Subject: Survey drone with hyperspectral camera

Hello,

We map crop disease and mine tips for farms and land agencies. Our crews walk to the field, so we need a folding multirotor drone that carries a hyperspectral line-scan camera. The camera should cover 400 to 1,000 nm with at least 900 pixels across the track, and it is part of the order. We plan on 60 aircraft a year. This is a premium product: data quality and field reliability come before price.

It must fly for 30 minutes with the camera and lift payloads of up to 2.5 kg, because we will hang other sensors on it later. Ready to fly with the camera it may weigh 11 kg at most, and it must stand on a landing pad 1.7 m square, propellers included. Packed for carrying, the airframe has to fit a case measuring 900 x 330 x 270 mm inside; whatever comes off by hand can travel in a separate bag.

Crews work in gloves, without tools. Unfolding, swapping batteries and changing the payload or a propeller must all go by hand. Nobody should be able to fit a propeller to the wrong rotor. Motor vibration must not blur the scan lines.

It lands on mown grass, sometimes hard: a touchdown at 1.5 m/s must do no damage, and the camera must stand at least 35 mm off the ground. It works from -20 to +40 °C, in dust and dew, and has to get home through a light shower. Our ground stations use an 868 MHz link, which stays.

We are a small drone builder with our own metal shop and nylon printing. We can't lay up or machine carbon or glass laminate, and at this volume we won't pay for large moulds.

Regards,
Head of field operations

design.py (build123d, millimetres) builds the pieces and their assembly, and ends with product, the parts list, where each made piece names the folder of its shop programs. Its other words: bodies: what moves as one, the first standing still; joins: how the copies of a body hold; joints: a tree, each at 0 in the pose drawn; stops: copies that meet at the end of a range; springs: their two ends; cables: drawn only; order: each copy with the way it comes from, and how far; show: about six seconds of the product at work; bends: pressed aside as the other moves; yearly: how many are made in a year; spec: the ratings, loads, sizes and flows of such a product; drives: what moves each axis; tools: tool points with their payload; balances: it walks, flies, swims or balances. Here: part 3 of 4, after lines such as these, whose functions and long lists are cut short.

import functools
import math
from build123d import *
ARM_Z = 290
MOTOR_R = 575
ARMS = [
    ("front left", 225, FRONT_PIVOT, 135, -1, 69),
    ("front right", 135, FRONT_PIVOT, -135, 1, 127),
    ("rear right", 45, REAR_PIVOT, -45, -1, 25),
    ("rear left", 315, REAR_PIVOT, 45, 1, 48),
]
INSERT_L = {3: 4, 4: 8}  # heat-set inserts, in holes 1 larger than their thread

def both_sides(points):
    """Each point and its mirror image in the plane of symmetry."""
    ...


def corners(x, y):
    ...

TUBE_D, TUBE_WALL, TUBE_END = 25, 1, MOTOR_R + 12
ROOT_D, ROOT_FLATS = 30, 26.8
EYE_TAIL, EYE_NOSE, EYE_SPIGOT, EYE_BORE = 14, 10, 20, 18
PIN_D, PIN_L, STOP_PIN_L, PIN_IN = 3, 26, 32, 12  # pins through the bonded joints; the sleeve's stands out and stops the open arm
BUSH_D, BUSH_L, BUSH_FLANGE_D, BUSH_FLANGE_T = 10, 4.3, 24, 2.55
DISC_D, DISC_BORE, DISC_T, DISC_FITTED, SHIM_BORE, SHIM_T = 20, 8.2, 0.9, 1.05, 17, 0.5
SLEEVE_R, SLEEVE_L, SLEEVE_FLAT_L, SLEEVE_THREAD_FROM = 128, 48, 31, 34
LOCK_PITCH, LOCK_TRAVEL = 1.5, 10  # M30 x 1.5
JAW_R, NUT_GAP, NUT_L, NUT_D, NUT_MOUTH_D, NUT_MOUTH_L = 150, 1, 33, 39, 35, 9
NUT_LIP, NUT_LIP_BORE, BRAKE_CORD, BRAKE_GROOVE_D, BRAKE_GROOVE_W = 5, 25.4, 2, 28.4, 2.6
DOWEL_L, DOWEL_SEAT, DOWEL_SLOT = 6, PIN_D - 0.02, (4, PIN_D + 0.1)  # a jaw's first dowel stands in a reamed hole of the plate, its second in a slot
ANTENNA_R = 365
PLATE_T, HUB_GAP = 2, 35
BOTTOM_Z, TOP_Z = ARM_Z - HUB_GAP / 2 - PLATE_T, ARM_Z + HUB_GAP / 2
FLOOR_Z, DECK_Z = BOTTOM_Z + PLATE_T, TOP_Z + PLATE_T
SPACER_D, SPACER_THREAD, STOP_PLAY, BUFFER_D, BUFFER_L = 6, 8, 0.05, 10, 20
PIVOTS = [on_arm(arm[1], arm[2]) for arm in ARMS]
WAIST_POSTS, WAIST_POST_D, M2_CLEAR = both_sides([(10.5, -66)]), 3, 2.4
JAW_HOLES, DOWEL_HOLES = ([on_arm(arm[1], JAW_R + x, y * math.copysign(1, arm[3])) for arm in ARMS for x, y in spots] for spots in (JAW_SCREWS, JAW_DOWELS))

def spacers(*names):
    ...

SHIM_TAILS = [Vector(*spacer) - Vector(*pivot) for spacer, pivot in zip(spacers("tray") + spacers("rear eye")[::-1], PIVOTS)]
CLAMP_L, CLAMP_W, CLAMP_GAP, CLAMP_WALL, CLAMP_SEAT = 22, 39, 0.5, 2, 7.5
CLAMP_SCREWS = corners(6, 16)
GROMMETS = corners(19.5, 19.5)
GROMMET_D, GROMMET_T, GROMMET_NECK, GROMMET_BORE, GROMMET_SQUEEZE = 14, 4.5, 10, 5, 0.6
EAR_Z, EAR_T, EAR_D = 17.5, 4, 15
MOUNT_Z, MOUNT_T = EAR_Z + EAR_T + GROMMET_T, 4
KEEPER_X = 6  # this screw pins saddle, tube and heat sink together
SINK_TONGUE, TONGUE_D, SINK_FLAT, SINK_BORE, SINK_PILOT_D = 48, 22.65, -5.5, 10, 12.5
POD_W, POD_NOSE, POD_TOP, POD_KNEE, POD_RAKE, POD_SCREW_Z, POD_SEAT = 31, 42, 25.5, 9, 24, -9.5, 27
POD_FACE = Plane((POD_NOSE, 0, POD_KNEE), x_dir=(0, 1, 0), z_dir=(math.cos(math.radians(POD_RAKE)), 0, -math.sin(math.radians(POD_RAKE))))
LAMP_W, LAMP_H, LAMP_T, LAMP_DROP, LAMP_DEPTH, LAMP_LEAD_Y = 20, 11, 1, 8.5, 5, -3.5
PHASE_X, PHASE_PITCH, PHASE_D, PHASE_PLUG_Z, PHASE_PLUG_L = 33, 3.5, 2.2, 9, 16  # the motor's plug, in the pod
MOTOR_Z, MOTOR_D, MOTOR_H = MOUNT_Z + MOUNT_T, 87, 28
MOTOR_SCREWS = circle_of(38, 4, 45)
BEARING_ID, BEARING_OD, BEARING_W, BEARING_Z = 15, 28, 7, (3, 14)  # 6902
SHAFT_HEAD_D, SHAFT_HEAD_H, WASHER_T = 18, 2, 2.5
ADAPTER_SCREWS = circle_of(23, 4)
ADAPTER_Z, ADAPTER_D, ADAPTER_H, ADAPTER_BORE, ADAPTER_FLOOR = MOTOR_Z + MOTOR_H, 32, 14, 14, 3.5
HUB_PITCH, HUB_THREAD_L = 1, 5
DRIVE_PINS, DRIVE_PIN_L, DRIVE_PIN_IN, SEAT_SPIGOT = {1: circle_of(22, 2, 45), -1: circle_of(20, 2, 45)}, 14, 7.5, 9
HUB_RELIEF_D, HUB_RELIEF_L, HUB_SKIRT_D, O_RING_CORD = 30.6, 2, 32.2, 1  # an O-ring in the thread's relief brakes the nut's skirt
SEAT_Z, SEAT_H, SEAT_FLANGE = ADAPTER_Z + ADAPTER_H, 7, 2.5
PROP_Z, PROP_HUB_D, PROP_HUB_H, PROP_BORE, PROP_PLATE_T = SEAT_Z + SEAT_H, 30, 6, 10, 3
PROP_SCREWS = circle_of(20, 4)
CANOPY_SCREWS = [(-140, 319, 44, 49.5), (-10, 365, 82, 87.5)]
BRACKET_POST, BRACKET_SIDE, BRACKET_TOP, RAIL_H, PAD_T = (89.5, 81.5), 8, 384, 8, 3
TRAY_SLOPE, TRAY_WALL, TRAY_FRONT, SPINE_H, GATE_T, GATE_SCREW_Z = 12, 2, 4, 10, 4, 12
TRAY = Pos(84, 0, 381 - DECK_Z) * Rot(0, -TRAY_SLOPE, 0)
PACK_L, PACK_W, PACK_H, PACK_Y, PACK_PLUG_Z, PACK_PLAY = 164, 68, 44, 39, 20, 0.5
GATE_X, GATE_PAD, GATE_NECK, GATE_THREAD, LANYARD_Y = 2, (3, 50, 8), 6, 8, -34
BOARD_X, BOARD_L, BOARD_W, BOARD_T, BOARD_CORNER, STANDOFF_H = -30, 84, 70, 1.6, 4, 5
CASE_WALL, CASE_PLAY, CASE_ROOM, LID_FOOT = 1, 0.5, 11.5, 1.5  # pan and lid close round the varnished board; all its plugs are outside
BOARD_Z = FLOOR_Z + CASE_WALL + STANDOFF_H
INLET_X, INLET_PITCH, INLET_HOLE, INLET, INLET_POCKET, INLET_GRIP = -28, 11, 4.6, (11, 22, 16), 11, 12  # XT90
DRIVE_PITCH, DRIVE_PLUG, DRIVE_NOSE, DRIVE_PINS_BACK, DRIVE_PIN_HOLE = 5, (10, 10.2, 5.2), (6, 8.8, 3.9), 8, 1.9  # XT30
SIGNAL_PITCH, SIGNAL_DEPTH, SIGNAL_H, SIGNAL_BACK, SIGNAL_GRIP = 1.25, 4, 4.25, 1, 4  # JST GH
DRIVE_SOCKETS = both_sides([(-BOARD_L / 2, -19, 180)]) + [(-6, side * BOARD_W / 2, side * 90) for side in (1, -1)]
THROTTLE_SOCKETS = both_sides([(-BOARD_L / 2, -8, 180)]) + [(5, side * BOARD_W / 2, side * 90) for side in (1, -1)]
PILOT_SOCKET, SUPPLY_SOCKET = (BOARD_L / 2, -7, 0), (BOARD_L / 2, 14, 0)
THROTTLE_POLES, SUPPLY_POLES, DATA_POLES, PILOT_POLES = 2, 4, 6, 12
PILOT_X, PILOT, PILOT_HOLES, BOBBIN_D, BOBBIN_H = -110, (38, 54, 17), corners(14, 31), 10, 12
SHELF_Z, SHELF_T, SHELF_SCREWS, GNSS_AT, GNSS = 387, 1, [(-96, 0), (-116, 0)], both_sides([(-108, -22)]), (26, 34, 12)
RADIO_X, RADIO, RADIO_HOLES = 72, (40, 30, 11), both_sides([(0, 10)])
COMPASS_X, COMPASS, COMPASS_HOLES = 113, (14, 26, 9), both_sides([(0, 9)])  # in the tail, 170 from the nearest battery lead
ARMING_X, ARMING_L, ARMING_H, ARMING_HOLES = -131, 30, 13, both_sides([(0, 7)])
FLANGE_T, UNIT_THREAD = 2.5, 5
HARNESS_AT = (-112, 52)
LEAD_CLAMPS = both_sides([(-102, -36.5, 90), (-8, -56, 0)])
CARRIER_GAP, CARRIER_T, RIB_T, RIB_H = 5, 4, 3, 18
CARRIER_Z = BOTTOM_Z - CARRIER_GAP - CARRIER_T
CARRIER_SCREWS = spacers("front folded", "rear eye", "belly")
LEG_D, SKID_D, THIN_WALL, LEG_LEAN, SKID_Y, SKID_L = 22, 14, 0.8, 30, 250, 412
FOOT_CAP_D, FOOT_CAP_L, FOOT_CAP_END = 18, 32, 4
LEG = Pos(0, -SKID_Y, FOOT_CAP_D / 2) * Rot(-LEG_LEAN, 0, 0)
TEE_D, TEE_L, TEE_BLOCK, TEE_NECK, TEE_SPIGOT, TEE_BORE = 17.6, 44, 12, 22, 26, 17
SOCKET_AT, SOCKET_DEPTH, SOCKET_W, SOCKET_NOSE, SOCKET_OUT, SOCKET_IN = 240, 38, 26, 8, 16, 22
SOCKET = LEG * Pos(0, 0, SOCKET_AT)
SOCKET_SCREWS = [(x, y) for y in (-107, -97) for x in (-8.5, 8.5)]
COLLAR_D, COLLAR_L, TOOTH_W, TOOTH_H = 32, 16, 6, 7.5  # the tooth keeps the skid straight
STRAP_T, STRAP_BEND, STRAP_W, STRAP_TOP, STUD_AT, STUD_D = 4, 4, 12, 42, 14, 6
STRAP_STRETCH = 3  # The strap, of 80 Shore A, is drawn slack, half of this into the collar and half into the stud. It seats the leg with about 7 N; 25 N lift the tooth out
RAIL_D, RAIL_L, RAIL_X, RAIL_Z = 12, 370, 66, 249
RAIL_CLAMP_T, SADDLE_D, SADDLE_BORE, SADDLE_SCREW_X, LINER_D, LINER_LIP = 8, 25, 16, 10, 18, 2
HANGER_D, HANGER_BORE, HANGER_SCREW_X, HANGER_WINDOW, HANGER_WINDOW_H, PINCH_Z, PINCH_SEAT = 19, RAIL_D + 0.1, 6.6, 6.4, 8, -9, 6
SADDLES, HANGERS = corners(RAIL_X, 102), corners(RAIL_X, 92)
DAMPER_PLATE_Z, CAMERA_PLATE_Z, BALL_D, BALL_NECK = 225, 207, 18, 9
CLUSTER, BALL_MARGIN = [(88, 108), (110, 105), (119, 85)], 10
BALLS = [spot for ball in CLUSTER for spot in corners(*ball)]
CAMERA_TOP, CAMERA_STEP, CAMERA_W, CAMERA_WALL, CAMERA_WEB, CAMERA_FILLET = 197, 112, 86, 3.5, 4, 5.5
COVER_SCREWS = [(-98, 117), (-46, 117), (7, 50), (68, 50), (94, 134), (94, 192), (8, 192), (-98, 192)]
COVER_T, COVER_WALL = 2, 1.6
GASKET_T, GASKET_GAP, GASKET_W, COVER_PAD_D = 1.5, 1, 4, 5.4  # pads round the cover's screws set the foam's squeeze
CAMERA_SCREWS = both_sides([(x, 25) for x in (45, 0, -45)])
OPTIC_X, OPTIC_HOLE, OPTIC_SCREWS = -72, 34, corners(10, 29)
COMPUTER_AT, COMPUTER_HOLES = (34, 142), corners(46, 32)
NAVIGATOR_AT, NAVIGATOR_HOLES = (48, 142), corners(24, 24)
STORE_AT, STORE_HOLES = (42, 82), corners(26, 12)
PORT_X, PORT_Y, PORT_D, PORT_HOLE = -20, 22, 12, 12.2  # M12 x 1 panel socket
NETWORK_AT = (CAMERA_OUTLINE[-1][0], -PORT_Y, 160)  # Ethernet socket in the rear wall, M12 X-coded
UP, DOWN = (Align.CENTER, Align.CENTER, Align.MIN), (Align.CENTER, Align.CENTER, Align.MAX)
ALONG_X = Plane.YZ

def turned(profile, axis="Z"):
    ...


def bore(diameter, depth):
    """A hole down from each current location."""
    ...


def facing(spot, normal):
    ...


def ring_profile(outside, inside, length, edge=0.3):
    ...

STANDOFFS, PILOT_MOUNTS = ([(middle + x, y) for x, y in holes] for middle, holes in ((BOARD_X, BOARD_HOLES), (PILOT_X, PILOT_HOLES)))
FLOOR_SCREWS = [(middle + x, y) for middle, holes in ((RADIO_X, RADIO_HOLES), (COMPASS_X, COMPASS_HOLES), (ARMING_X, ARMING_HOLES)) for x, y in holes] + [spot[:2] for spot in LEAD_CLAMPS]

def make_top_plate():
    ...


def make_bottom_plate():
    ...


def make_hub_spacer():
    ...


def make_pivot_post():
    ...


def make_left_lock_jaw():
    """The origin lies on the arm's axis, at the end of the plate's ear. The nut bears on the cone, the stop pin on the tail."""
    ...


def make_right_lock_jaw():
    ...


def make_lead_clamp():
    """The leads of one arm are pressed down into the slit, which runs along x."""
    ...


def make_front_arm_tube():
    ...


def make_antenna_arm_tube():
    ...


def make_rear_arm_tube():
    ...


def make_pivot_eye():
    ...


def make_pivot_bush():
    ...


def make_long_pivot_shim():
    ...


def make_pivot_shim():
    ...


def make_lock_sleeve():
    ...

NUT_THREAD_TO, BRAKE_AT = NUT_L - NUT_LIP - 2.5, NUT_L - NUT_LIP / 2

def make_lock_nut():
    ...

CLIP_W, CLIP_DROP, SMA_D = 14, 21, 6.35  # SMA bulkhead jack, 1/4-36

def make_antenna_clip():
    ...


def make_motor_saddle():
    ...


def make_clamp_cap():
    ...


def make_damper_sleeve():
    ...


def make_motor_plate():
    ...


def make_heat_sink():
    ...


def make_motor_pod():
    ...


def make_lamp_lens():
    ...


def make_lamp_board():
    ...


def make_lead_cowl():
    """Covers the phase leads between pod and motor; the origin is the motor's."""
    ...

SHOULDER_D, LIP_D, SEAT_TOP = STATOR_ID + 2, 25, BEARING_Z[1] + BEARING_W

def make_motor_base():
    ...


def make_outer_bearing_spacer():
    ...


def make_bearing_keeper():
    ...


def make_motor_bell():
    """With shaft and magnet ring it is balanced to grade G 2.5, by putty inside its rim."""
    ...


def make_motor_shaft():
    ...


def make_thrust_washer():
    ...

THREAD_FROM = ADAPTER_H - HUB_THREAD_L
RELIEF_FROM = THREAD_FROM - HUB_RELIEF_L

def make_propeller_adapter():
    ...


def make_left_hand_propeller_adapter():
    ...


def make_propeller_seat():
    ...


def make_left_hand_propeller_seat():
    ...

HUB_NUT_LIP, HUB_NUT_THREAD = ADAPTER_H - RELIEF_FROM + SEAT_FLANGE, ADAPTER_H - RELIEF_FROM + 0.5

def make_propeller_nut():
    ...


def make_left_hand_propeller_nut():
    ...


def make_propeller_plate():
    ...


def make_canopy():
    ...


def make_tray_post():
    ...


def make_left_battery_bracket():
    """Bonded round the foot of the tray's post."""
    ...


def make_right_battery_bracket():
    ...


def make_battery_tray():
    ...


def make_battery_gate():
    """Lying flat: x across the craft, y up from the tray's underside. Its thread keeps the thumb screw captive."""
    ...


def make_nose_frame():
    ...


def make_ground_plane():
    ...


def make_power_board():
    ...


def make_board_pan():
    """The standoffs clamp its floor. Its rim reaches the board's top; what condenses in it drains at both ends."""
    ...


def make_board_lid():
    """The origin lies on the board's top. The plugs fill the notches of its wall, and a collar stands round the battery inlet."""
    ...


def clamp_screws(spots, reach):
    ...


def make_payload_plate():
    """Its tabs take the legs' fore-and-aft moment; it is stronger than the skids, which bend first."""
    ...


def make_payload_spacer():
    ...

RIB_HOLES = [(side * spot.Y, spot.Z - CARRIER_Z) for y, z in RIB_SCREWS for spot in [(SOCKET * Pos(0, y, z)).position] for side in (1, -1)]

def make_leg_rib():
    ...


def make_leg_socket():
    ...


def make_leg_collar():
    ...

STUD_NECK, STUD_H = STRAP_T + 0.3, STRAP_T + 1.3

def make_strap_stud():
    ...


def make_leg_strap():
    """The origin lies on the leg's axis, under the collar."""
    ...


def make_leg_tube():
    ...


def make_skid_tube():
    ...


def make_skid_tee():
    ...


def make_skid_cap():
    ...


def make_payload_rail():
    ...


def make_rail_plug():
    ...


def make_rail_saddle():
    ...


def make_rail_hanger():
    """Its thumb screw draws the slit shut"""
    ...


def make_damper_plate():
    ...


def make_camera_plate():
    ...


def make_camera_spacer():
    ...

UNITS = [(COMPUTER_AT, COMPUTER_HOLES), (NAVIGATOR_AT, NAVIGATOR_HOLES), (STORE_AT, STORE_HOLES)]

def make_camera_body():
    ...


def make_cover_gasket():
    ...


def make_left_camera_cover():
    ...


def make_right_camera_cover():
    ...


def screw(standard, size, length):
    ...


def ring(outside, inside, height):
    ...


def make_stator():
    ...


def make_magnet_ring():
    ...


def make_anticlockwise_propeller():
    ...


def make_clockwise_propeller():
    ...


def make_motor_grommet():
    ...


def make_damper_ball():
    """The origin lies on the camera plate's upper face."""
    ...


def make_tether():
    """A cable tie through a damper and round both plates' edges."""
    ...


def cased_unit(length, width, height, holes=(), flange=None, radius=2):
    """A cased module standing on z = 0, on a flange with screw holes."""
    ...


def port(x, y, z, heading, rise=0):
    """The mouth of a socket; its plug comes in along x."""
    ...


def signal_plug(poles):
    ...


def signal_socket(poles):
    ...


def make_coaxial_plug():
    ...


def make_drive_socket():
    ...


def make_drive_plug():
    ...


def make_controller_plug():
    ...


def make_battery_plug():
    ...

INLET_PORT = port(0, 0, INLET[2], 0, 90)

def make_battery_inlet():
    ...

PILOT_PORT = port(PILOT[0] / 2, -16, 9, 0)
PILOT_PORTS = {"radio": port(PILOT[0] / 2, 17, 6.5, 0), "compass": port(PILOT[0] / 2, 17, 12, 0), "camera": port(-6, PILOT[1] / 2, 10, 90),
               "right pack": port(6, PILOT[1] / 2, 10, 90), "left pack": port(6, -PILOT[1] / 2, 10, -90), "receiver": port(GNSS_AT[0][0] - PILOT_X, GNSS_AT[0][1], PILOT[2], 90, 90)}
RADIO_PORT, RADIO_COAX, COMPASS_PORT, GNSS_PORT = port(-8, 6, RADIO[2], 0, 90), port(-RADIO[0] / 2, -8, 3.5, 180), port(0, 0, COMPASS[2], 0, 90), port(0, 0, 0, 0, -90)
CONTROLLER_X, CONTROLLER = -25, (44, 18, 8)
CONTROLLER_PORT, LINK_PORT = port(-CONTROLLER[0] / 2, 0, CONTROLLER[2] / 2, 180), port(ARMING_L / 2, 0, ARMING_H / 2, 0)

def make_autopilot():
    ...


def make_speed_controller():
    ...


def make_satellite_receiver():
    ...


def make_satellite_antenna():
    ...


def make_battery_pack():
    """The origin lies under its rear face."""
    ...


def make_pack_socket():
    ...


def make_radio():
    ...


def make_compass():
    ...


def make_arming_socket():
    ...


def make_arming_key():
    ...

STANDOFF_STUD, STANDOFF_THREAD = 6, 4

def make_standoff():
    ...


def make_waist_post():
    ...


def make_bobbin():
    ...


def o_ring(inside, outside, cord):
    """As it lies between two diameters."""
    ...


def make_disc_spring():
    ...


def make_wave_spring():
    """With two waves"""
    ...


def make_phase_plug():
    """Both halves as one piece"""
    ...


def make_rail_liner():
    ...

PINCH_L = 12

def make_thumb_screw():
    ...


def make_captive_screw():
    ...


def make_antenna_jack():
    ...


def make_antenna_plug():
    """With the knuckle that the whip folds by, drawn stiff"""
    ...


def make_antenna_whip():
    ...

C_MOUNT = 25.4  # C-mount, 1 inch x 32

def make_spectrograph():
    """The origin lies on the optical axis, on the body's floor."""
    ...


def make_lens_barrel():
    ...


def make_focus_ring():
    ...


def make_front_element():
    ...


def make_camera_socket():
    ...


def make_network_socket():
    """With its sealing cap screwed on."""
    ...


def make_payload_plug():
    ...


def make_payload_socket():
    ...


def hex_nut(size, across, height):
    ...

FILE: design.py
def make_gate_pad():
    with BuildPart() as part:
        Box(*GATE_PAD, align=(Align.MAX, Align.CENTER, Align.MIN))
    return part.part


def make_camera_plug():
    with BuildPart() as part:
        with Locations((0, 0, 3.5)):
            Cylinder(6.5, 21.5, align=UP)
        with Locations(facing((0, 0, 20), (-1, 0, 0))):
            Cylinder(4.5, 16, align=UP)
        with Locations(facing((0, 0, 0), (0, 0, -1))):
            bore(10, 8)
    return part.part


# ================================================================ places
FLIP = Rot(180, 0, 0)
ARM = [Pos(0, 0, ARM_Z) * Rot(0, 0, arm[1]) for arm in ARMS]
HINGE = [place * Pos(arm[2], 0, 0) for place, arm in zip(ARM, ARMS)]
STATION = [place * Pos(MOTOR_R, 0, 0) for place in ARM]
MOTOR = [place * Pos(0, 0, MOTOR_Z) for place in STATION]
ROTOR = [place * Rot(0, 0, arm[5] - arm[1]) for place, arm in zip(STATION, ARMS)]
LEFT_ARMS, RIGHT_ARMS = [ARM[0], ARM[3]], [ARM[1], ARM[2]]
ANTENNA = ARM[0] * Pos(ANTENNA_R, 0, 0)
DECK = Pos(0, 0, DECK_Z)
SIDES = [Rot(0, 0, 0), Rot(0, 0, 180)]
CAMERA = Rot(90, 0, 0)
OPTICS = Pos(OPTIC_X, 0, CAMERA_STEP + CAMERA_WALL)
PORT = Pos(PORT_X, PORT_Y, CAMERA_TOP)
# computer and store on the web's left face, navigation unit on its right
ON_WEB = [CAMERA * Pos(*at, 0) * turn * Pos(0, 0, CAMERA_WEB / 2) for (at, _), turn in zip(UNITS, (SIDES[0], FLIP, SIDES[0]))]
PACKS = [DECK * TRAY * Pos(0, y, TRAY_WALL) for y in (-PACK_Y, PACK_Y)]
GATE = DECK * TRAY * Pos(GATE_X, 0, 0)
PACK_SOCKETS = [place * Pos(-PACK_L, 0, PACK_PLUG_Z) for place in PACKS]
CANOPY_LUGS = [(x, side * lug, z, side, side * seat) for x, z, lug, seat in CANOPY_SCREWS for side in (-1, 1)]
TETHERS = [(x, y, 90 - math.copysign(90, x)) for x, y in corners(*CLUSTER[2])] + [(x, y, math.copysign(90, y)) for x, y in corners(*CLUSTER[0])]
NUTS = [place * Pos(JAW_R + NUT_GAP, 0, 0) for place in ARM]
BUSHES = [place * turn * Pos(0, 0, ROOT_FLATS / 2) for place in HINGE for turn in (FLIP, SIDES[0])]
SHIMS = [Plane((*pivot, ARM_Z), x_dir=tail).location * turn * Pos(0, 0, ROOT_FLATS / 2 + BUSH_FLANGE_T) for pivot, tail in zip(PIVOTS, SHIM_TAILS) for turn in (FLIP, SIDES[0])]
HUNG = [Pos(x, y, RAIL_Z) * SIDES[x < 0] for x, y in HANGERS]
ON_BOARD, ON_BOBBINS = Pos(BOARD_X, 0, BOARD_Z + BOARD_T), Pos(PILOT_X, 0, DECK_Z + BOBBIN_H)
ON_SHELF = [Pos(x, y, SHELF_Z + SHELF_T) for x, y in GNSS_AT]
RADIO_AT, COMPASS_AT, ARMING_AT = (Pos(x, 0, FLOOR_Z) for x in (RADIO_X, COMPASS_X, ARMING_X))
PAYLOAD_PORT, NETWORK_PORT = Pos(*HARNESS_AT, BOTTOM_Z) * FLIP, facing(NETWORK_AT, (1, 0, 0))
DRIVE_PORTS = [ON_BOARD * port(x, y, DRIVE_PLUG[2] / 2, heading) for x, y, heading in DRIVE_SOCKETS]
*THROTTLE_PORTS, SUPPLY_PORT, BOARD_PORT = (ON_BOARD * port(x, y, SIGNAL_H / 2, heading) * Pos(-SIGNAL_BACK, 0, 0) for x, y, heading in [*THROTTLE_SOCKETS, SUPPLY_SOCKET, PILOT_SOCKET])
BATTERY_PORTS = [ON_BOARD * Pos(INLET_X, 0, 0) * INLET_PORT, ARMING_AT * LINK_PORT]
CONTROLLERS = [place * Pos(CONTROLLER_X, 0, SINK_FLAT) for place in STATION]
DATA_PORTS = {name: ON_BOBBINS * place for name, place in PILOT_PORTS.items()}
UNIT_PORTS = {"radio": RADIO_AT * RADIO_PORT, "compass": COMPASS_AT * COMPASS_PORT, "receiver": ON_SHELF[0] * GNSS_PORT}
COAX_PORTS = [RADIO_AT * RADIO_COAX, ON_SHELF[1] * GNSS_PORT]


def at(spots, z, turn=SIDES[0], within=(SIDES[0],)):
    """Places at plan positions and one height, in each of the given frames."""
    return [frame * Pos(x, y, z) * turn for frame in within for x, y in spots]


if __name__ == "__main__":
    top_plate, bottom_plate, hub_spacer, pivot_post = make_top_plate(), make_bottom_plate(), make_hub_spacer(), make_pivot_post()
    left_jaw, right_jaw, lead_clamp = make_left_lock_jaw(), make_right_lock_jaw(), make_lead_clamp()
    antenna_arm_tube, front_arm_tube, rear_arm_tube = make_antenna_arm_tube(), make_front_arm_tube(), make_rear_arm_tube()
    pivot_eye, pivot_bush, lock_sleeve, lock_nut, antenna_clip = make_pivot_eye(), make_pivot_bush(), make_lock_sleeve(), make_lock_nut(), make_antenna_clip()
    long_pivot_shim, pivot_shim = make_long_pivot_shim(), make_pivot_shim()
    motor_saddle, clamp_cap, damper_sleeve, motor_plate, heat_sink = make_motor_saddle(), make_clamp_cap(), make_damper_sleeve(), make_motor_plate(), make_heat_sink()
    motor_pod, lamp_lens, lamp_board, lead_cowl = make_motor_pod(), make_lamp_lens(), make_lamp_board(), make_lead_cowl()
    motor_base, motor_bell, motor_shaft, thrust_washer = make_motor_base(), make_motor_bell(), make_motor_shaft(), make_thrust_washer()
    outer_spacer, bearing_keeper = make_outer_bearing_spacer(), make_bearing_keeper()
    propeller_adapter, propeller_seat, propeller_nut, propeller_plate = make_propeller_adapter(), make_propeller_seat(), make_propeller_nut(), make_propeller_plate()
    left_hand_adapter, left_hand_seat, left_hand_nut = make_left_hand_propeller_adapter(), make_left_hand_propeller_seat(), make_left_hand_propeller_nut()
    canopy, left_bracket, right_bracket = make_canopy(), make_left_battery_bracket(), make_right_battery_bracket()
    battery_tray, battery_gate, nose_frame, power_board = make_battery_tray(), make_battery_gate(), make_nose_frame(), make_power_board()
    tray_post, ground_plane, board_pan, board_lid = make_tray_post(), make_ground_plane(), make_board_pan(), make_board_lid()

    payload_plate, payload_spacer, leg_rib, leg_socket, leg_collar = make_payload_plate(), make_payload_spacer(), make_leg_rib(), make_leg_socket(), make_leg_collar()
    strap_stud, leg_strap, leg_tube, skid_tube, skid_tee, skid_cap = make_strap_stud(), make_leg_strap(), make_leg_tube(), make_skid_tube(), make_skid_tee(), make_skid_cap()
    payload_rail, rail_plug, rail_saddle, rail_hanger = make_payload_rail(), make_rail_plug(), make_rail_saddle(), make_rail_hanger()
    damper_plate, camera_plate, camera_spacer = make_damper_plate(), make_camera_plate(), make_camera_spacer()
    camera_body, left_cover, right_cover, cover_gasket = make_camera_body(), make_left_camera_cover(), make_right_camera_cover(), make_cover_gasket()

    stator, magnet_ring, motor_grommet, damper_ball, tether = make_stator(), make_magnet_ring(), make_motor_grommet(), make_damper_ball(), make_tether()
    clockwise_propeller, anticlockwise_propeller = make_clockwise_propeller(), make_anticlockwise_propeller()
    inner_ring, outer_ring = ring(19.2, BEARING_ID, BEARING_W), ring(BEARING_OD, 19.6, BEARING_W)
    battery_pack, pack_socket, arming_socket, arming_key = make_battery_pack(), make_pack_socket(), make_arming_socket(), make_arming_key()
    controller, autopilot, radio, compass = make_speed_controller(), make_autopilot(), make_radio(), make_compass()
    satellite_receiver, satellite_antenna, coaxial_plug = make_satellite_receiver(), make_satellite_antenna(), make_coaxial_plug()
    battery_inlet, battery_plug, drive_socket, drive_plug, controller_plug = make_battery_inlet(), make_battery_plug(), make_drive_socket(), make_drive_plug(), make_controller_plug()
    throttle_socket, supply_socket, pilot_socket = (signal_socket(poles) for poles in (THROTTLE_POLES, SUPPLY_POLES, PILOT_POLES))
    throttle_plug, supply_plug, data_plug, pilot_plug = (signal_plug(poles) for poles in (THROTTLE_POLES, SUPPLY_POLES, DATA_POLES, PILOT_POLES))
    payload_socket, payload_plug, network_socket, lens_seal = make_payload_socket(), make_payload_plug(), make_network_socket(), ring(48, 36, 2)
    computer, navigator, store = cased_unit(84, 66, 28, COMPUTER_HOLES, (100, 72)), cased_unit(40, 52, 20, NAVIGATOR_HOLES, (56, 56)), cased_unit(44, 30, 10, STORE_HOLES, (60, 32))
    spectrograph, lens_barrel, focus_ring, front_element = make_spectrograph(), make_lens_barrel(), make_focus_ring(), make_front_element()
    camera_socket, socket_nut, camera_plug, gate_pad = make_camera_socket(), hex_nut(PORT_D, 14, 3), make_camera_plug(), make_gate_pad()
    antenna_jack, antenna_plug, antenna_whip = make_antenna_jack(), make_antenna_plug(), make_antenna_whip()
    standoff, bobbin, thumb_screw, captive_screw, gate_washer = make_standoff(), make_bobbin(), make_thumb_screw(), make_captive_screw(), ring(9, 4.3, 0.5)
    insert, gate_insert = (turned([(size / 2, -length), (size / 2 + 0.5, -length), (size / 2 + 0.5, 0), (size / 2, 0)]) for size, length in INSERT_L.items())
    cross_pin, stop_pin, drive_pin, jaw_dowel = (turned(ring_profile(PIN_D, 0, length)) for length in (PIN_L, STOP_PIN_L, DRIVE_PIN_L, DOWEL_L))
    lock_ring, propeller_ring = o_ring(TUBE_D, BRAKE_GROOVE_D, BRAKE_CORD), o_ring(HUB_RELIEF_D, HUB_SKIRT_D, O_RING_CORD)
    disc_spring, wave_spring = make_disc_spring(), make_wave_spring()
    phase_plug, fold_buffer, rail_liner, m3_nut = make_phase_plug(), ring(BUFFER_D, SPACER_D - 0.3, BUFFER_L), make_rail_liner(), hex_nut(3, 5.5, 2.4)
    waist_post, cap_m2x6 = make_waist_post(), screw("ISO4762", 2, 6)
    m3x5, m3x6, m3x8, m3x10, m3x16 = (screw("ISO7380", 3, length) for length in (5, 6, 8, 10, 16))
    m4x8, m4x10, m4x20 = (screw("ISO7380", 4, length) for length in (8, 10, 20))
    cap_m3x8, cap_m3x10, cap_m3x18, cap_m3x20 = (screw("ISO4762", 3, length) for length in (8, 10, 18, 20))
    sunk_m3x14, sunk_m3x16, sunk_m4x10 = screw("ISO10642", 3, 14), screw("ISO10642", 3, 16), screw("ISO10642", 4, 10)

    assembly = Compound(children=[
        Pos(0, 0, BOTTOM_Z) * bottom_plate,  # Bottom plate-1
        Pos(0, 0, TOP_Z) * top_plate,  # Top plate-1
        *[p * hub_spacer for p in at(spacers(), FLOOR_Z)],  # Hub spacer
        *[p * pivot_post for p in at(PIVOTS, FLOOR_Z)],  # Pivot post
        *[p * m4x8 for p in at(PIVOTS, BOTTOM_Z, FLIP) + at(PIVOTS, DECK_Z)],  # Pivot screw, thread lock
        *[p * left_jaw for p in at([(JAW_R, 0)], 0, FLIP, RIGHT_ARMS) + at([(JAW_R, 0)], 0, within=LEFT_ARMS)],  # Left lock jaw
        *[p * right_jaw for p in at([(JAW_R, 0)], 0, FLIP, LEFT_ARMS) + at([(JAW_R, 0)], 0, within=RIGHT_ARMS)],  # Right lock jaw
        *[p * m3x5 for p in at(JAW_HOLES, BOTTOM_Z, FLIP) + at(JAW_HOLES, DECK_Z)],  # Jaw screw, thread lock
        *[p * jaw_dowel for p in at(DOWEL_HOLES, BOTTOM_Z - 0.2) + at(DOWEL_HOLES, DECK_Z + 0.2, FLIP)],  # Jaw dowel
        *[p * fold_buffer for p in at(spacers("front folded"), ARM_Z - BUFFER_L / 2)],  # Fold buffer
        *[p * waist_post for p in at(WAIST_POSTS, FLOOR_Z)],  # Waist post
        *[p * cap_m2x6 for p in at(WAIST_POSTS, BOTTOM_Z, FLIP) + at(WAIST_POSTS, DECK_Z)],  # Waist screw
        *[p * m3x8 for p in at(spacers("front ear", "rear folded", "nose", "tray"), BOTTOM_Z, FLIP) + at(spacers("front ear", "rear folded", "rear eye", "belly"), DECK_Z)],  # Hub screw, thread lock
        *[p * m3x10 for p in at(spacers("front folded", "nose", "tray"), DECK_Z + PAD_T)],  # Deck screw

        HINGE[0] * Pos(EYE_NOSE, 0, 0) * antenna_arm_tube,  # Antenna arm tube-1
        HINGE[1] * Pos(EYE_NOSE, 0, 0) * front_arm_tube,  # Front arm tube-1
        *[p * Pos(EYE_NOSE, 0, 0) * rear_arm_tube for p in HINGE[2:]],  # Rear arm tube
        *[p * pivot_eye for p in HINGE],  # Pivot eye
        *[p * pivot_bush for p in BUSHES],  # Pivot bush
        *[p * long_pivot_shim for p in SHIMS[:4]],  # Long pivot shim
        *[p * pivot_shim for p in SHIMS[4:]],  # Pivot shim
        *[p * Pos(0, 0, BUSH_FLANGE_T + SHIM_T) * disc_spring for p in BUSHES],  # Pivot disc spring
        *[p * Pos(SLEEVE_R, 0, 0) * lock_sleeve for p in ARM],  # Lock sleeve
        *[p * Pos(EYE_NOSE + PIN_IN, 0, -PIN_L / 2) * cross_pin for p in HINGE[2:]],  # Cross pin
        *[p * Pos(SLEEVE_R + PIN_IN, 0, -STOP_PIN_L / 2) * stop_pin for p in ARM],  # Stop pin
        *[p * lock_nut for p in NUTS],  # Lock nut
        *[p * facing((BRAKE_AT, 0, 0), (1, 0, 0)) * lock_ring for p in NUTS],  # Lock O-ring
        ANTENNA * antenna_clip,  # Antenna clip-1
        ANTENNA * Pos(0, 0, -CLIP_DROP) * antenna_jack,  # Antenna jack-1
        ANTENNA * Pos(0, 0, -CLIP_DROP) * antenna_plug,  # Antenna plug-1
        ANTENNA * Pos(0, 0, -CLIP_DROP) * antenna_whip,  # Antenna whip-1

        *[p * motor_saddle for p in STATION],  # Motor saddle
        *[p * clamp_cap for p in STATION],  # Clamp cap
        *[p * cap_m3x20 for p in at(CLAMP_SCREWS, -CLAMP_SEAT, FLIP, STATION)],  # Clamp screw
        *[p * sunk_m3x16 for p in at([(KEEPER_X, 0)], EAR_Z + EAR_T, within=STATION)],  # Keeper screw
        *[p * motor_grommet for p in at(GROMMETS, EAR_Z - GROMMET_T, within=STATION)],  # Motor grommet
        *[p * damper_sleeve for p in at(GROMMETS, EAR_Z - GROMMET_T, within=STATION)],  # Damper sleeve
        *[p * cap_m3x18 for p in at(GROMMETS, EAR_Z - GROMMET_T - 1, FLIP, STATION)],  # Damper screw, thread lock
        *[p * Pos(0, 0, MOUNT_Z) * motor_plate for p in STATION],  # Motor plate
        *[p * heat_sink for p in STATION],  # Heat sink
        *[p * controller for p in CONTROLLERS],  # Speed controller
        *[p * CONTROLLER_PORT * controller_plug for p in CONTROLLERS],  # Controller plug
        *[p * Pos(PHASE_X, 0, PHASE_PLUG_Z) * phase_plug for p in STATION],  # Motor plug
        *[p * motor_pod for p in STATION],  # Motor pod
        *[p * facing((POD_SEAT, 0, POD_SCREW_Z), (1, 0, 0)) * cap_m3x10 for p in STATION],  # Pod screw
        *[p * POD_FACE.location * Pos(0, -LAMP_DROP, -LAMP_DEPTH) * lamp_board for p in STATION],  # Lamp board
        *[p * lamp_lens for p in STATION],  # Lamp lens
        *[p * lead_cowl for p in MOTOR],  # Lead cowl

        *[p * motor_base for p in MOTOR],  # Motor base
        *[p * sunk_m4x10 for p in at(MOTOR_SCREWS, MOUNT_Z, FLIP, STATION)],  # Motor screw, thread lock
        *[p * stator for p in MOTOR],  # Motor stator
        *[p * Pos(0, 0, z) * outer_ring for p in MOTOR for z in BEARING_Z],  # Bearing outer ring
        *[p * Pos(0, 0, z) * inner_ring for p in MOTOR for z in BEARING_Z],  # Bearing inner ring
        *[p * Pos(0, 0, BEARING_Z[0] + BEARING_W) * outer_spacer for p in MOTOR],  # Outer bearing spacer
        *[p * Pos(0, 0, SEAT_TOP) * wave_spring for p in MOTOR],  # Bearing wave spring
        *[p * bearing_keeper for p in MOTOR],  # Bearing keeper
        *[p * Pos(0, 0, MOTOR_Z) * magnet_ring for p in ROTOR],  # Motor magnet ring
        *[p * Pos(0, 0, MOTOR_Z) * motor_bell for p in ROTOR],  # Motor bell
        *[p * Pos(0, 0, MOTOR_Z) * motor_shaft for p in ROTOR],  # Motor shaft
        *[p * Pos(0, 0, BEARING_Z[0] - WASHER_T) * thrust_washer for p in MOTOR],  # Thrust washer
        *[p * Pos(0, 0, BEARING_Z[0] - WASHER_T) * FLIP * m4x8 for p in MOTOR],  # Shaft screw, thread lock
        *[p * Pos(0, 0, ADAPTER_Z) * propeller_adapter for p in ROTOR[1::2]],  # Propeller adapter
        *[p * Pos(0, 0, ADAPTER_Z) * left_hand_adapter for p in ROTOR[0::2]],  # Left-hand propeller adapter
        *[p * cap_m3x8 for p in at(ADAPTER_SCREWS, ADAPTER_Z + ADAPTER_FLOOR, within=ROTOR)],  # Adapter screw, thread lock
        *[p * drive_pin for rotor, arm in zip(ROTOR, ARMS) for p in at(DRIVE_PINS[arm[4]], SEAT_Z - DRIVE_PIN_IN, within=[rotor])],  # Drive pin
        *[p * Pos(0, 0, SEAT_Z) * propeller_seat for p in ROTOR[1::2]],  # Propeller seat
        *[p * Pos(0, 0, SEAT_Z) * left_hand_seat for p in ROTOR[0::2]],  # Left-hand propeller seat
        *[p * Pos(0, 0, ADAPTER_Z + RELIEF_FROM + HUB_RELIEF_L / 2) * propeller_ring for p in ROTOR],  # Propeller O-ring
        *[p * Pos(0, 0, ADAPTER_Z + RELIEF_FROM) * propeller_nut for p in ROTOR[1::2]],  # Propeller nut
        *[p * Pos(0, 0, ADAPTER_Z + RELIEF_FROM) * left_hand_nut for p in ROTOR[0::2]],  # Left-hand propeller nut
        *[p * Pos(0, 0, PROP_Z) * clockwise_propeller for p in ROTOR[0::2]],  # Clockwise propeller
        *[p * Pos(0, 0, PROP_Z) * anticlockwise_propeller for p in ROTOR[1::2]],  # Anticlockwise propeller
        *[p * Pos(0, 0, PROP_Z + PROP_HUB_H) * propeller_plate for p in ROTOR],  # Propeller plate
        *[p * sunk_m3x14 for p in at(PROP_SCREWS, PROP_Z + PROP_HUB_H + PROP_PLATE_T, within=ROTOR)],  # Propeller screw, thread lock

        Pos(BOARD_X, 0, FLOOR_Z) * board_pan,  # Board pan-1
        *[p * standoff for p in at(STANDOFFS, FLOOR_Z + CASE_WALL)],  # Board standoff
        *[p * m3_nut for p in at(STANDOFFS, BOTTOM_Z, FLIP)],  # Standoff nut
        Pos(BOARD_X, 0, BOARD_Z) * power_board,  # Power board-1
        ON_BOARD * board_lid,  # Board lid-1
        *[p * m3x6 for p in at(STANDOFFS, BOARD_Z + BOARD_T + LID_FOOT)],  # Board screw
        ON_BOARD * Pos(INLET_X, 0, 0) * battery_inlet,  # Main socket-1
        *[p * battery_plug for p in BATTERY_PORTS],  # Main plug
        *[p * drive_socket for p in DRIVE_PORTS],  # Drive socket
        *[p * drive_plug for p in DRIVE_PORTS],  # Drive plug
        *[p * throttle_socket for p in THROTTLE_PORTS],  # Throttle socket
        *[p * throttle_plug for p in THROTTLE_PORTS],  # Throttle plug
        SUPPLY_PORT * supply_socket,  # Supply socket-1
        SUPPLY_PORT * supply_plug,  # Supply plug-1
        BOARD_PORT * pilot_socket,  # Autopilot socket-1
        *[p * pilot_plug for p in (BOARD_PORT, ON_BOBBINS * PILOT_PORT)],  # Autopilot plug
        *[p * data_plug for p in (*DATA_PORTS.values(), *UNIT_PORTS.values())],  # Data plug
        *[p * coaxial_plug for p in COAX_PORTS],  # Coaxial plug
        RADIO_AT * radio,  # Radio modem-1
        COMPASS_AT * compass,  # Compass-1
        ARMING_AT * arming_socket,  # Arming socket-1
        ARMING_AT * arming_key,  # Arming key-1
        *[Pos(x, y, FLOOR_Z) * Rot(0, 0, heading) * lead_clamp for x, y, heading in LEAD_CLAMPS],  # Lead clamp
        PAYLOAD_PORT * payload_socket,  # Payload socket-1
        PAYLOAD_PORT * payload_plug,  # Payload plug-1
        *[p * m3x6 for p in at(FLOOR_SCREWS, BOTTOM_Z, FLIP) + at(PILOT_MOUNTS, TOP_Z, FLIP) + at(PILOT_MOUNTS, DECK_Z + BOBBIN_H + FLANGE_T)],  # Avionics screw
        *[p * bobbin for p in at(PILOT_MOUNTS, DECK_Z)],  # Autopilot mount
        ON_BOBBINS * autopilot,  # Autopilot-1
        DECK * nose_frame,  # Nose frame-1
        Pos(0, 0, SHELF_Z) * ground_plane,  # Ground plane-1
        *[p * m3x5 for p in at(SHELF_SCREWS, SHELF_Z + SHELF_T)],  # Ground plane screw
        ON_SHELF[0] * satellite_receiver,  # Satellite receiver-1
        ON_SHELF[1] * satellite_antenna,  # Satellite antenna-1
        DECK * left_bracket,  # Left battery bracket-1
        DECK * right_bracket,  # Right battery bracket-1
        *[p * tray_post for p in at(both_sides([BRACKET_POST]), DECK_Z)],  # Tray post
        DECK * battery_tray,  # Battery tray-1
        *[facing((x, y, z), (0, side, 0)) * insert for x, y, z, side, _ in CANOPY_LUGS],  # Threaded insert
        *[p * insert for p in at(SHELF_SCREWS, SHELF_Z)],  # Threaded insert
        *[Pos(x, y, FLOOR_Z) * FLIP * insert for x, y, _ in LEAD_CLAMPS],  # Threaded insert
        GATE * facing((0, 0, GATE_SCREW_Z), (1, 0, 0)) * gate_insert,  # Gate insert-1
        *[p * m4x10 for p in at(both_sides([BRACKET_POST]), TOP_Z, FLIP)],  # Bracket screw
        *[p * m3x10 for p in at(both_sides([BRACKET_POST]), BRACKET_TOP + PAD_T)],  # Tray screw
        *[p * pack_socket for p in PACK_SOCKETS],  # Pack socket
        *[p * battery_pack for p in PACKS],  # Battery pack
        GATE * ALONG_X.location * battery_gate,  # Battery gate-1
        *[p * gate_pad for p in at(both_sides([(0, PACK_Y)]), TRAY_WALL + 1, within=[GATE])],  # Gate pad
        GATE * facing((GATE_T, 0, GATE_SCREW_Z), (1, 0, 0)) * gate_washer,  # Gate wave washer-1
        GATE * facing((GATE_T + 0.5, 0, GATE_SCREW_Z), (1, 0, 0)) * captive_screw,  # Gate thumb screw-1
        DECK * canopy,  # Canopy-1
        *[facing((x, seat, z), (0, side, 0)) * m3x10 for x, _, z, side, seat in CANOPY_LUGS],  # Canopy screw

        Pos(0, 0, CARRIER_Z) * payload_plate,  # Payload plate-1
        *[p * payload_spacer for p in at(CARRIER_SCREWS, CARRIER_Z + CARRIER_T)],  # Payload spacer
        *[p * m3x16 for p in at(CARRIER_SCREWS, CARRIER_Z, FLIP)],  # Payload plate screw
        *[side * SOCKET * leg_socket for side in SIDES],  # Leg socket
        *[p * m4x10 for p in at(SOCKET_SCREWS, CARRIER_Z + CARRIER_T, within=SIDES)],  # Socket screw, thread lock
        *[side * Pos(SOCKET_W / 2, 0, CARRIER_Z) * ALONG_X.location * leg_rib for side in SIDES],  # Leg rib
        *[side * facing((SOCKET_W / 2 + RIB_T, y, CARRIER_Z + z), (1, 0, 0)) * m4x10 for side in SIDES for y, z in RIB_HOLES],  # Rib screw, thread lock
        *[side * SOCKET * facing((0, -SOCKET_OUT, STUD_AT), (0, -1, 0)) * strap_stud for side in SIDES],  # Strap stud
        *[side * SOCKET * facing((0, -SOCKET_OUT - STUD_H, STUD_AT), (0, -1, 0)) * m3x10 for side in SIDES],  # Stud screw
        *[side * LEG * Pos(0, 0, TEE_NECK) * Rot(0, -90, 0) * leg_tube for side in SIDES],  # Leg tube
        *[side * SOCKET * Pos(0, 0, -COLLAR_L) * leg_collar for side in SIDES],  # Leg collar
        *[side * SOCKET * Pos(0, 0, STRAP_STRETCH / 2 - COLLAR_L) * leg_strap for side in SIDES],  # Leg strap
        *[side * LEG * skid_tee for side in SIDES],  # Skid tee
        *[side * LEG * Pos(-SKID_L / 2, 0, 0) * skid_tube for side in SIDES],  # Skid tube
        *[side * LEG * Rot(0, end, 0) * Pos(0, 0, SKID_L / 2 + FOOT_CAP_END - FOOT_CAP_L) * skid_cap for side in SIDES for end in (90, -90)],  # Skid cap

        *[Pos(x, -RAIL_L / 2, RAIL_Z) * Rot(0, 0, 90) * payload_rail for x in (RAIL_X, -RAIL_X)],  # Payload rail
        *[facing((x, end * RAIL_L / 2, RAIL_Z), (0, end, 0)) * rail_plug for x in (RAIL_X, -RAIL_X) for end in (1, -1)],  # Rail plug
        *[p * rail_saddle for p in at(SADDLES, RAIL_Z)],  # Rail saddle
        *[facing((x, y, RAIL_Z), (0, 1, 0)) * rail_liner for x, y in SADDLES],  # Rail grommet
        *[p * rail_hanger for p in HUNG],  # Rail hanger
        *[p * facing((PINCH_SEAT, 0, PINCH_Z), (1, 0, 0)) * thumb_screw for p in HUNG],  # Hanger thumb screw
        *[p * m3x10 for p in at(clamp_screws(SADDLES, SADDLE_SCREW_X), CARRIER_Z + CARRIER_T)],  # Saddle screw, thread lock
        *[p * m3x6 for p in at(clamp_screws(HANGERS, HANGER_SCREW_X), DAMPER_PLATE_Z, FLIP)],  # Hanger screw, thread lock
        Pos(0, 0, DAMPER_PLATE_Z) * damper_plate,  # Damper plate-1
        *[p * damper_ball for p in at(BALLS, CAMERA_PLATE_Z + PLATE_T)],  # Damper ball
        *[Pos(x, y, CAMERA_PLATE_Z + PLATE_T) * Rot(0, 0, out) * tether for x, y, out in TETHERS],  # Tether
        Pos(0, 0, CAMERA_PLATE_Z) * camera_plate,  # Camera plate-1
        *[p * camera_spacer for p in at(CAMERA_SCREWS, CAMERA_TOP)],  # Camera spacer
        *[p * m4x20 for p in at(CAMERA_SCREWS, CAMERA_PLATE_Z + PLATE_T)],  # Camera screw

        CAMERA * camera_body,  # Camera body-1
        *[CAMERA * Pos(0, 0, z) * cover_gasket for z in (CAMERA_W / 2, -CAMERA_W / 2 - GASKET_T)],  # Cover gasket
        CAMERA * Pos(0, 0, CAMERA_W / 2 + GASKET_GAP) * left_cover,  # Left camera cover-1
        CAMERA * Pos(0, 0, -CAMERA_W / 2 - GASKET_GAP) * right_cover,  # Right camera cover-1
        *[CAMERA * facing((x, y, side * (CAMERA_W / 2 + GASKET_GAP + COVER_T)), (0, 0, side)) * m3x8 for side in (1, -1) for x, y in COVER_SCREWS],  # Cover screw
        OPTICS * Pos(0, 0, -CAMERA_WALL) * FLIP * lens_seal,  # Lens seal-1
        OPTICS * spectrograph,  # Spectrograph-1
        *[p * m3x8 for p in at(OPTIC_SCREWS, -CAMERA_WALL, FLIP, [OPTICS])],  # Spectrograph screw
        OPTICS * lens_barrel,  # Lens barrel-1
        OPTICS * focus_ring,  # Lens focus ring-1
        OPTICS * front_element,  # Lens front element-1
        ON_WEB[0] * computer,  # Camera computer-1
        ON_WEB[1] * navigator,  # Navigation unit-1
        ON_WEB[2] * store,  # Data store-1
        *[p * m3x6 for place, (_, holes) in zip(ON_WEB, UNITS) for p in at(holes, FLANGE_T, within=[place])],  # Unit screw
        PORT * camera_socket,  # Camera socket-1
        NETWORK_PORT * network_socket,  # Ethernet socket-1
        *[p * Pos(0, 0, -wall) * FLIP * Rot(0, 0, 30) * socket_nut for p, wall in ((PORT, CAMERA_WALL), (NETWORK_PORT, CAMERA_WALL), (PAYLOAD_PORT, PLATE_T))],  # Socket nut
        PORT * camera_plug,  # Camera plug-1
    ])


# ================================================================ product
def run(name, first, last):
    return [f"{name}-{k}" for k in range(first, last + 1)]


def share(name, index, each=1):
    """The copies of a piece that belong to one arm or leg."""
    return run(name, index * each + 1, index * each + each)


def one(name, index=0):
    return f"{name}-{index + 1}"


def point(place, *local):
    return [round(v, 3) for v in (place * Pos(*local)).position]


def way(place, *local):
    return [round(v, 6) for v in ((place * Pos(*local)).position - place.position).normalized()]


def made(name, material, finish, **more):
    return {name: {"folder": name.lower().replace(" ", "_").replace("-", "_"), "material": material, "finish": finish, **more}}


def bought(name, what, finish="stainless steel", **more):
    return {name: {"bought": what, "finish": finish, **more}}


def thread(male, d, pitch, start, end):
    return {"male": male, "d": d, "pitch": pitch, "from": list(start), "to": list(end)}


def tapped_below(spots):
    return [thread(False, 3, 0.5, (x, y, 0), (x, y, UNIT_THREAD)) for x, y in spots]


AL6061, AL7075, STAINLESS, ACETAL = "aluminium 6061-T6", "aluminium 7075-T6", "stainless steel 303", "acetal (POM)"
BLACK, GLOSS, NYLON, ORANGE = "black anodised", "#17181b paint", "#1c1c1e plastic", "#f2501a paint"
LENS, WHIP = "C-mount lens 15 mm f/1.7, 400 to 1000 nm", "whip antenna 868 MHz with SMA plug"
ARMING = "anti-spark loop key with socket, 60 V 120 A"
TUBES = ["Antenna arm tube-1", "Front arm tube-1", "Rear arm tube-1", "Rear arm tube-2"]
PINS = [["Stop pin-1"], ["Stop pin-2"], ["Stop pin-3", "Cross pin-1"], ["Stop pin-4", "Cross pin-2"]]
LOWER_JAWS = ["Right lock jaw-1", "Left lock jaw-1", "Left lock jaw-2", "Right lock jaw-2"]
UPPER_JAWS = ["Left lock jaw-3", "Right lock jaw-3", "Right lock jaw-4", "Left lock jaw-4"]
PROPELLERS = ["Clockwise propeller-1", "Anticlockwise propeller-1", "Clockwise propeller-2", "Anticlockwise propeller-2"]
ADAPTERS, SEATS, HUB_NUTS = ([one(("Propeller " if arm[4] > 0 else "Left-hand propeller ") + piece, i // 2) for i, arm in enumerate(ARMS)] for piece in ("adapter", "seat", "nut"))
LEGS = ["left leg", "right leg"]
ABOVE, BELOW = [0, 0, 1], [0, 0, -1]

# Every screw that goes into metal is set with medium thread lock, but for the thumb screws. The threads of lock and propeller nuts get an anti-seize paste.
pieces = {}

for entry in [
    *[made(name, AL7075, GLOSS) for name in ("Top plate", "Bottom plate", "Payload plate", "Leg rib", "Motor plate", "Battery gate", "Antenna arm tube", "Front arm tube", "Rear arm tube", "Leg tube", "Skid tube")],
    *[made(name, AL7075, "aluminium") for name in ("Damper plate", "Camera plate", "Ground plane")],
    *[made(name, AL7075, BLACK) for name in ("Left lock jaw", "Right lock jaw", "Pivot eye", "Hub spacer", "Payload rail", "Rail hanger")],
    *[made(name, AL6061, BLACK) for name in ("Motor saddle", "Clamp cap", "Heat sink", "Motor base", "Motor bell", "Propeller seat", "Left-hand propeller seat", "Propeller plate", "Payload spacer",
                                             "Leg socket", "Leg collar", "Strap stud", "Skid tee", "Tray post", "Rail saddle", "Camera spacer")],
    *[made(name, AL6061, "aluminium") for name in ("Damper sleeve", "Outer bearing spacer", "Bearing keeper")],
    made("Lock sleeve", AL7075, BLACK, threads=[thread(True, ROOT_D, LOCK_PITCH, (SLEEVE_THREAD_FROM, 0, 0), (SLEEVE_L, 0, 0))]),
    made("Lock nut", AL6061, BLACK, threads=[thread(False, ROOT_D, LOCK_PITCH, (NUT_MOUTH_L, 0, 0), (NUT_THREAD_TO, 0, 0))]),
    *[made(name, AL6061, BLACK, threads=[thread(True, ADAPTER_D, HUB_PITCH, (0, 0, THREAD_FROM), (0, 0, ADAPTER_H))]) for name in ("Propeller adapter", "Left-hand propeller adapter")],
    *[made(name, AL6061, BLACK, threads=[thread(False, ADAPTER_D, HUB_PITCH, (0, 0, HUB_RELIEF_L), (0, 0, HUB_NUT_THREAD))]) for name in ("Propeller nut", "Left-hand propeller nut")],
    made("Camera body", AL6061, "#ee6a1c paint"),
    made("Pivot post", STAINLESS, "stainless steel"), made("Motor shaft", STAINLESS, "stainless steel"), made("Thrust washer", "brass C360", "brass"),
    made("Pivot bush", ACETAL, "#c9d2da plastic"), made("Rail plug", AL6061, BLACK),
    *[made(name, "stainless spring steel 301", "stainless steel") for name in ("Long pivot shim", "Pivot shim")],
    *[made(name, "PA12", NYLON) for name in ("Antenna clip", "Motor pod", "Lead cowl", "Left battery bracket", "Right battery bracket", "Battery tray", "Lead clamp", "Nose frame",
                                             "Board pan", "Board lid", "Left camera cover", "Right camera cover")],
    made("Canopy", "PA12", ORANGE), made("Lamp lens", "PA12", "#dfe6ec plastic"),
    made("Leg strap", "rubber EPDM", "#d2262c rubber"), made("Skid cap", "rubber EPDM", "black rubber"), made("Cover gasket", "foam", "black rubber"),
    made("Power board", "FR4", "green"), made("Lamp board", "FR4", "white"),

    bought("Jaw screw, thread lock", "ISO7380 M3x5"), bought("Ground plane screw", "ISO7380 M3x5"), bought("Standoff nut", "ISO4032 M3"),
    *[bought(name, "ISO7380 M3x6") for name in ("Avionics screw", "Board screw", "Unit screw", "Hanger screw, thread lock")],
    *[bought(name, "ISO7380 M3x8") for name in ("Hub screw, thread lock", "Cover screw", "Spectrograph screw")],
    *[bought(name, "ISO7380 M3x10") for name in ("Deck screw", "Canopy screw", "Tray screw", "Stud screw", "Saddle screw, thread lock")], bought("Payload plate screw", "ISO7380 M3x16"),
    *[bought(name, "ISO7380 M4x10") for name in ("Bracket screw", "Socket screw, thread lock", "Rib screw, thread lock")],
    bought("Pivot screw, thread lock", "ISO7380 M4x8"), bought("Shaft screw, thread lock", "ISO7380 M4x8"), bought("Camera screw", "ISO7380 M4x20"),
    bought("Adapter screw, thread lock", "ISO4762 M3x8"), bought("Pod screw", "ISO4762 M3x10"), bought("Damper screw, thread lock", "ISO4762 M3x18"), bought("Clamp screw", "ISO4762 M3x20"),
    bought("Keeper screw", "ISO10642 M3x16"), bought("Propeller screw, thread lock", "ISO10642 M3x14"), bought("Motor screw, thread lock", "ISO10642 M4x10"),
    bought("Drive pin", "ISO2338 3x14"), bought("Jaw dowel", "ISO2338 3x6"), bought("Gate wave washer", "DIN137 M4"),
    bought("Threaded insert", "INSERT M3x4", "brass"), bought("Gate insert", "INSERT M4x8", "brass"),
    bought("Pivot disc spring", "disc spring DIN 2093 20 x 8.2 x 0.9, free height 1.5, zinc flake", "zinc steel", material="spring steel", grams=1.8),
    bought("Bearing wave spring", "wave spring 19.2 x 16.2 x 0.3, free height 2.5, 40 N at 1.2", material="stainless steel", grams=0.2, flexible=True),
    bought("Cross pin", "coiled spring pin ISO 8750 3 x 26", "stainless steel", material="stainless steel", grams=1),
    bought("Stop pin", "heavy coiled spring pin ISO 8748 3 x 32, martensitic", "stainless steel", material="stainless steel 420", grams=1.3),
    bought("Fold buffer", "EPDM tube 10 x 5.5, 20 long", "black rubber", material="rubber EPDM", grams=1.2),
    bought("Propeller O-ring", "ORING 30x1", "black rubber"), bought("Lock O-ring", "ORING 24x2", "black rubber"),
    bought("Rail grommet", "EPDM grommet for 12 mm payload rails, hole 16, groove 8", "black rubber", material="rubber EPDM", grams=1.7),
    bought("Lens seal", "self-adhesive closed-cell EPDM foam ring 48 x 36 x 2", "black rubber", material="foam", grams=0.2),
    *[bought(name, what, "#d8b21c plastic", material="PA6", grams=grams) for name, what, grams in (
        ("Main socket", "XT90 upright board connector, male, 90 A", 6), ("Main plug", "XT90 cable plug, female, 90 A", 7),
        ("Drive socket", "XT30PW-F board socket, 30 A", 1.2), ("Drive plug", "XT30U-M cable plug, 30 A", 0.8), ("Controller plug", "XT30 cable plug with two signal contacts, female, 30 A", 1.3))],
    *[bought(f"{name} socket", f"JST GH side-entry socket, {poles} poles", "#e6e2d6 plastic", material="PA6", grams=0.2)
      for name, poles in (("Throttle", THROTTLE_POLES), ("Supply", SUPPLY_POLES), ("Autopilot", PILOT_POLES))],
    *[bought(f"{name} plug", f"JST GH latching plug, {poles} poles", "#e6e2d6 plastic", material="PA6", grams=0.2)
      for name, poles in (("Throttle", THROTTLE_POLES), ("Supply", SUPPLY_POLES), ("Data", DATA_POLES), ("Autopilot", PILOT_POLES))],
    bought("Coaxial plug", "MMCX cable plug", "brass", material="brass", grams=0.6),
    bought("Motor plug", "keyed three-pole plug and socket 30 A", "#d8b21c plastic", material="PA6", grams=2.5),
    # shielded ball bearings, each drawn as its two rings
    bought("Bearing outer ring", "BEARING 6902"), bought("Bearing inner ring", "BEARING 6902"),
    bought("Gate thumb screw", "captive knurled thumb screw M4 x 14, thin shank DIN 7964", BLACK, material="aluminium", grams=3,
           threads=[thread(True, 4, 0.7, (0, 0, -GATE_NECK), (0, 0, -GATE_NECK - GATE_THREAD))]),
    bought("Hanger thumb screw", "knurled thumb screw DIN 464 M3 x 12", "blackened steel", material="stainless steel", grams=3.8, threads=[thread(True, 3, 0.5, (0, 0, 0), (0, 0, -PINCH_L))]),
    bought("Board standoff", "hexagon standoff M3 x 5, male and female", material="stainless steel", grams=1.1,
           threads=[thread(True, 3, 0.5, (0, 0, 0), (0, 0, -STANDOFF_STUD)), thread(False, 3, 0.5, (0, 0, STANDOFF_H), (0, 0, STANDOFF_H - STANDOFF_THREAD))]),
    bought("Waist screw", "ISO4762 M2x6"),
    bought("Waist post", "round standoff 3 x 35, M2 female at both ends", "brass", material="brass", grams=1.9,
           threads=[thread(False, 2, 0.4, (0, 0, 0), (0, 0, UNIT_THREAD)), thread(False, 2, 0.4, (0, 0, HUB_GAP), (0, 0, HUB_GAP - UNIT_THREAD))]),
    bought("Autopilot mount", "rubber bobbin mount 10 x 12, M3 female at both ends", "black rubber", material="rubber", grams=2,
           threads=tapped_below([(0, 0)]) + [thread(False, 3, 0.5, (0, 0, BOBBIN_H), (0, 0, BOBBIN_H - UNIT_THREAD))]),
    bought("Motor grommet", "silicone isolator grommet 14 x 14.2, 60 Shore A", "#b8402c rubber", material="silicone", grams=1.4),
    bought("Damper ball", "silicone damping ball 18 x 16, 300 g", "black rubber", material="silicone", grams=2.5),
    bought("Tether", "cable tie 2.5 x 100", NYLON, material="PA6", grams=0.3, flexible=True),
    bought("Motor stator", "frameless outrunner stator 8108, 36 slots, 100 rpm/V, 50 V 30 A, sensorless", "copper", material="electrical steel and copper", grams=112),
    bought("Motor magnet ring", "frameless outrunner rotor ring 87 x 16, 42 neodymium poles", "#1b1c1f paint", material="steel", grams=56),
    bought("Clockwise propeller", "carbon propeller 28 x 9.2 inch, clockwise", "#24221f plastic", material="carbon fibre", grams=68),
    bought("Anticlockwise propeller", "carbon propeller 28 x 9.2 inch, anticlockwise", "#24221f plastic", material="carbon fibre", grams=68),
    bought("Speed controller", "sensorless speed controller 12S 50 V 40 A with lamp output", "#203a70 plastic", grams=18),
    bought("Battery pack", "hard-case lithium-ion battery 6S2P 22.2 V 10 Ah 100 A with handle, fuse, protection, thermistor, cell monitor and plug of two poles and CAN contacts", "#2a2c31 plastic", grams=1050),
    bought("Pack socket", "blind-mate battery socket 60 V 120 A with CAN contacts", "#d8b21c plastic", grams=7),
    bought("Arming socket", ARMING, NYLON, grams=9, threads=tapped_below(ARMING_HOLES)), bought("Arming key", ARMING, NYLON, grams=8),
    bought("Autopilot", "flight controller board in a case, 5 V 2.5 W, three inertial units and barometer", "#3a3d44 plastic", grams=45),
    bought("Satellite receiver", "GNSS receiver with patch antenna and serial port, 5 V 0.4 W", "#d9d9d4 plastic", grams=18),
    bought("Satellite antenna", "active GNSS patch antenna with MMCX socket, 5 V 0.1 W", "#d9d9d4 plastic", grams=18),
    bought("Compass", "sealed three-axis magnetometer with CAN port, 5 V 0.1 W", "#3a3d44 plastic", grams=5, threads=tapped_below(COMPASS_HOLES)),
    bought("Radio modem", "telemetry and control radio 868 MHz, 5 V 2 W", "#44474d paint", grams=15, threads=tapped_below(RADIO_HOLES)),
    bought("Antenna jack", "SMA bulkhead jack", "brass", material="brass", grams=4, threads=[thread(True, SMA_D, 0.706, (0, 0, -2), (0, 0, -10))]),
    bought("Antenna plug", WHIP, "#d8323a plastic", grams=5, threads=[thread(False, SMA_D, 0.706, (0, 0, -3.5), (0, 0, -10.5))]),
    bought("Antenna whip", WHIP, NYLON, grams=8),
    bought("Spectrograph", "imaging spectrograph with 1024-pixel detector, 400 to 1000 nm, 4 W", BLACK, material="aluminium", grams=420,
           threads=[thread(False, C_MOUNT, 0.794, (0, 0, 0), (0, 0, 6))] + [thread(False, 3, 0.5, (x, y, 0), (x, y, 6)) for x, y in OPTIC_SCREWS]),
    bought("Lens barrel", LENS, BLACK, material="aluminium", grams=215, threads=[thread(True, C_MOUNT, 0.794, (0, 0, 0), (0, 0, 4))]),
    bought("Lens focus ring", LENS, "aluminium", material="aluminium", grams=7), bought("Lens front element", LENS, "clear", material="glass", grams=3),
    bought("Camera computer", "embedded computer with frame grabber and gigabit Ethernet, 10 to 30 V 10 W", "#55585e paint", material="aluminium", grams=310),
    bought("Navigation unit", "GNSS and inertial navigation unit, 5 V 2 W", "#8a8d92 paint", material="aluminium", grams=90),
    bought("Data store", "solid-state drive 512 GB, 5 V 1 W", "#8a8d92 paint", material="aluminium", grams=25),
    bought("Camera socket", "keyed panel socket 12 mm, power, serial and coaxial contacts", "steel", material="brass", grams=12,
           threads=[thread(True, PORT_D, 1, (0, 0, 0), (0, 0, -12))]),
    bought("Ethernet socket", "sealed panel socket M12 X-coded, gigabit Ethernet, with cap", NYLON, material="brass", grams=12, threads=[thread(True, PORT_D, 1, (0, 0, 0), (0, 0, -12))]),
    bought("Payload socket", "keyed push-pull panel receptacle 12 mm, power, serial and coaxial contacts", BLACK, material="aluminium", grams=5,
           threads=[thread(True, PORT_D, 1, (0, 0, 0), (0, 0, -12))]),
    bought("Payload plug", "keyed straight push-pull plug with cord grip, power, serial and coaxial contacts", NYLON, grams=7),
    bought("Socket nut", "panel nut M12 x 1", "steel", material="brass", grams=1.5, threads=[thread(False, PORT_D, 1, (0, 0, 0), (0, 0, 3))]),
    bought("Gate pad", "self-adhesive EPDM foam pad 50 x 8 x 3", "black rubber", material="foam", grams=0.2),
    bought("Camera plug", "keyed angled push-pull plug, power, serial and coaxial contacts", NYLON, grams=12),
]:
    pieces.update(entry)

bodies, joints, joins, stops, drives = {"frame": ["Bottom plate-1"]}, [], [], [], []
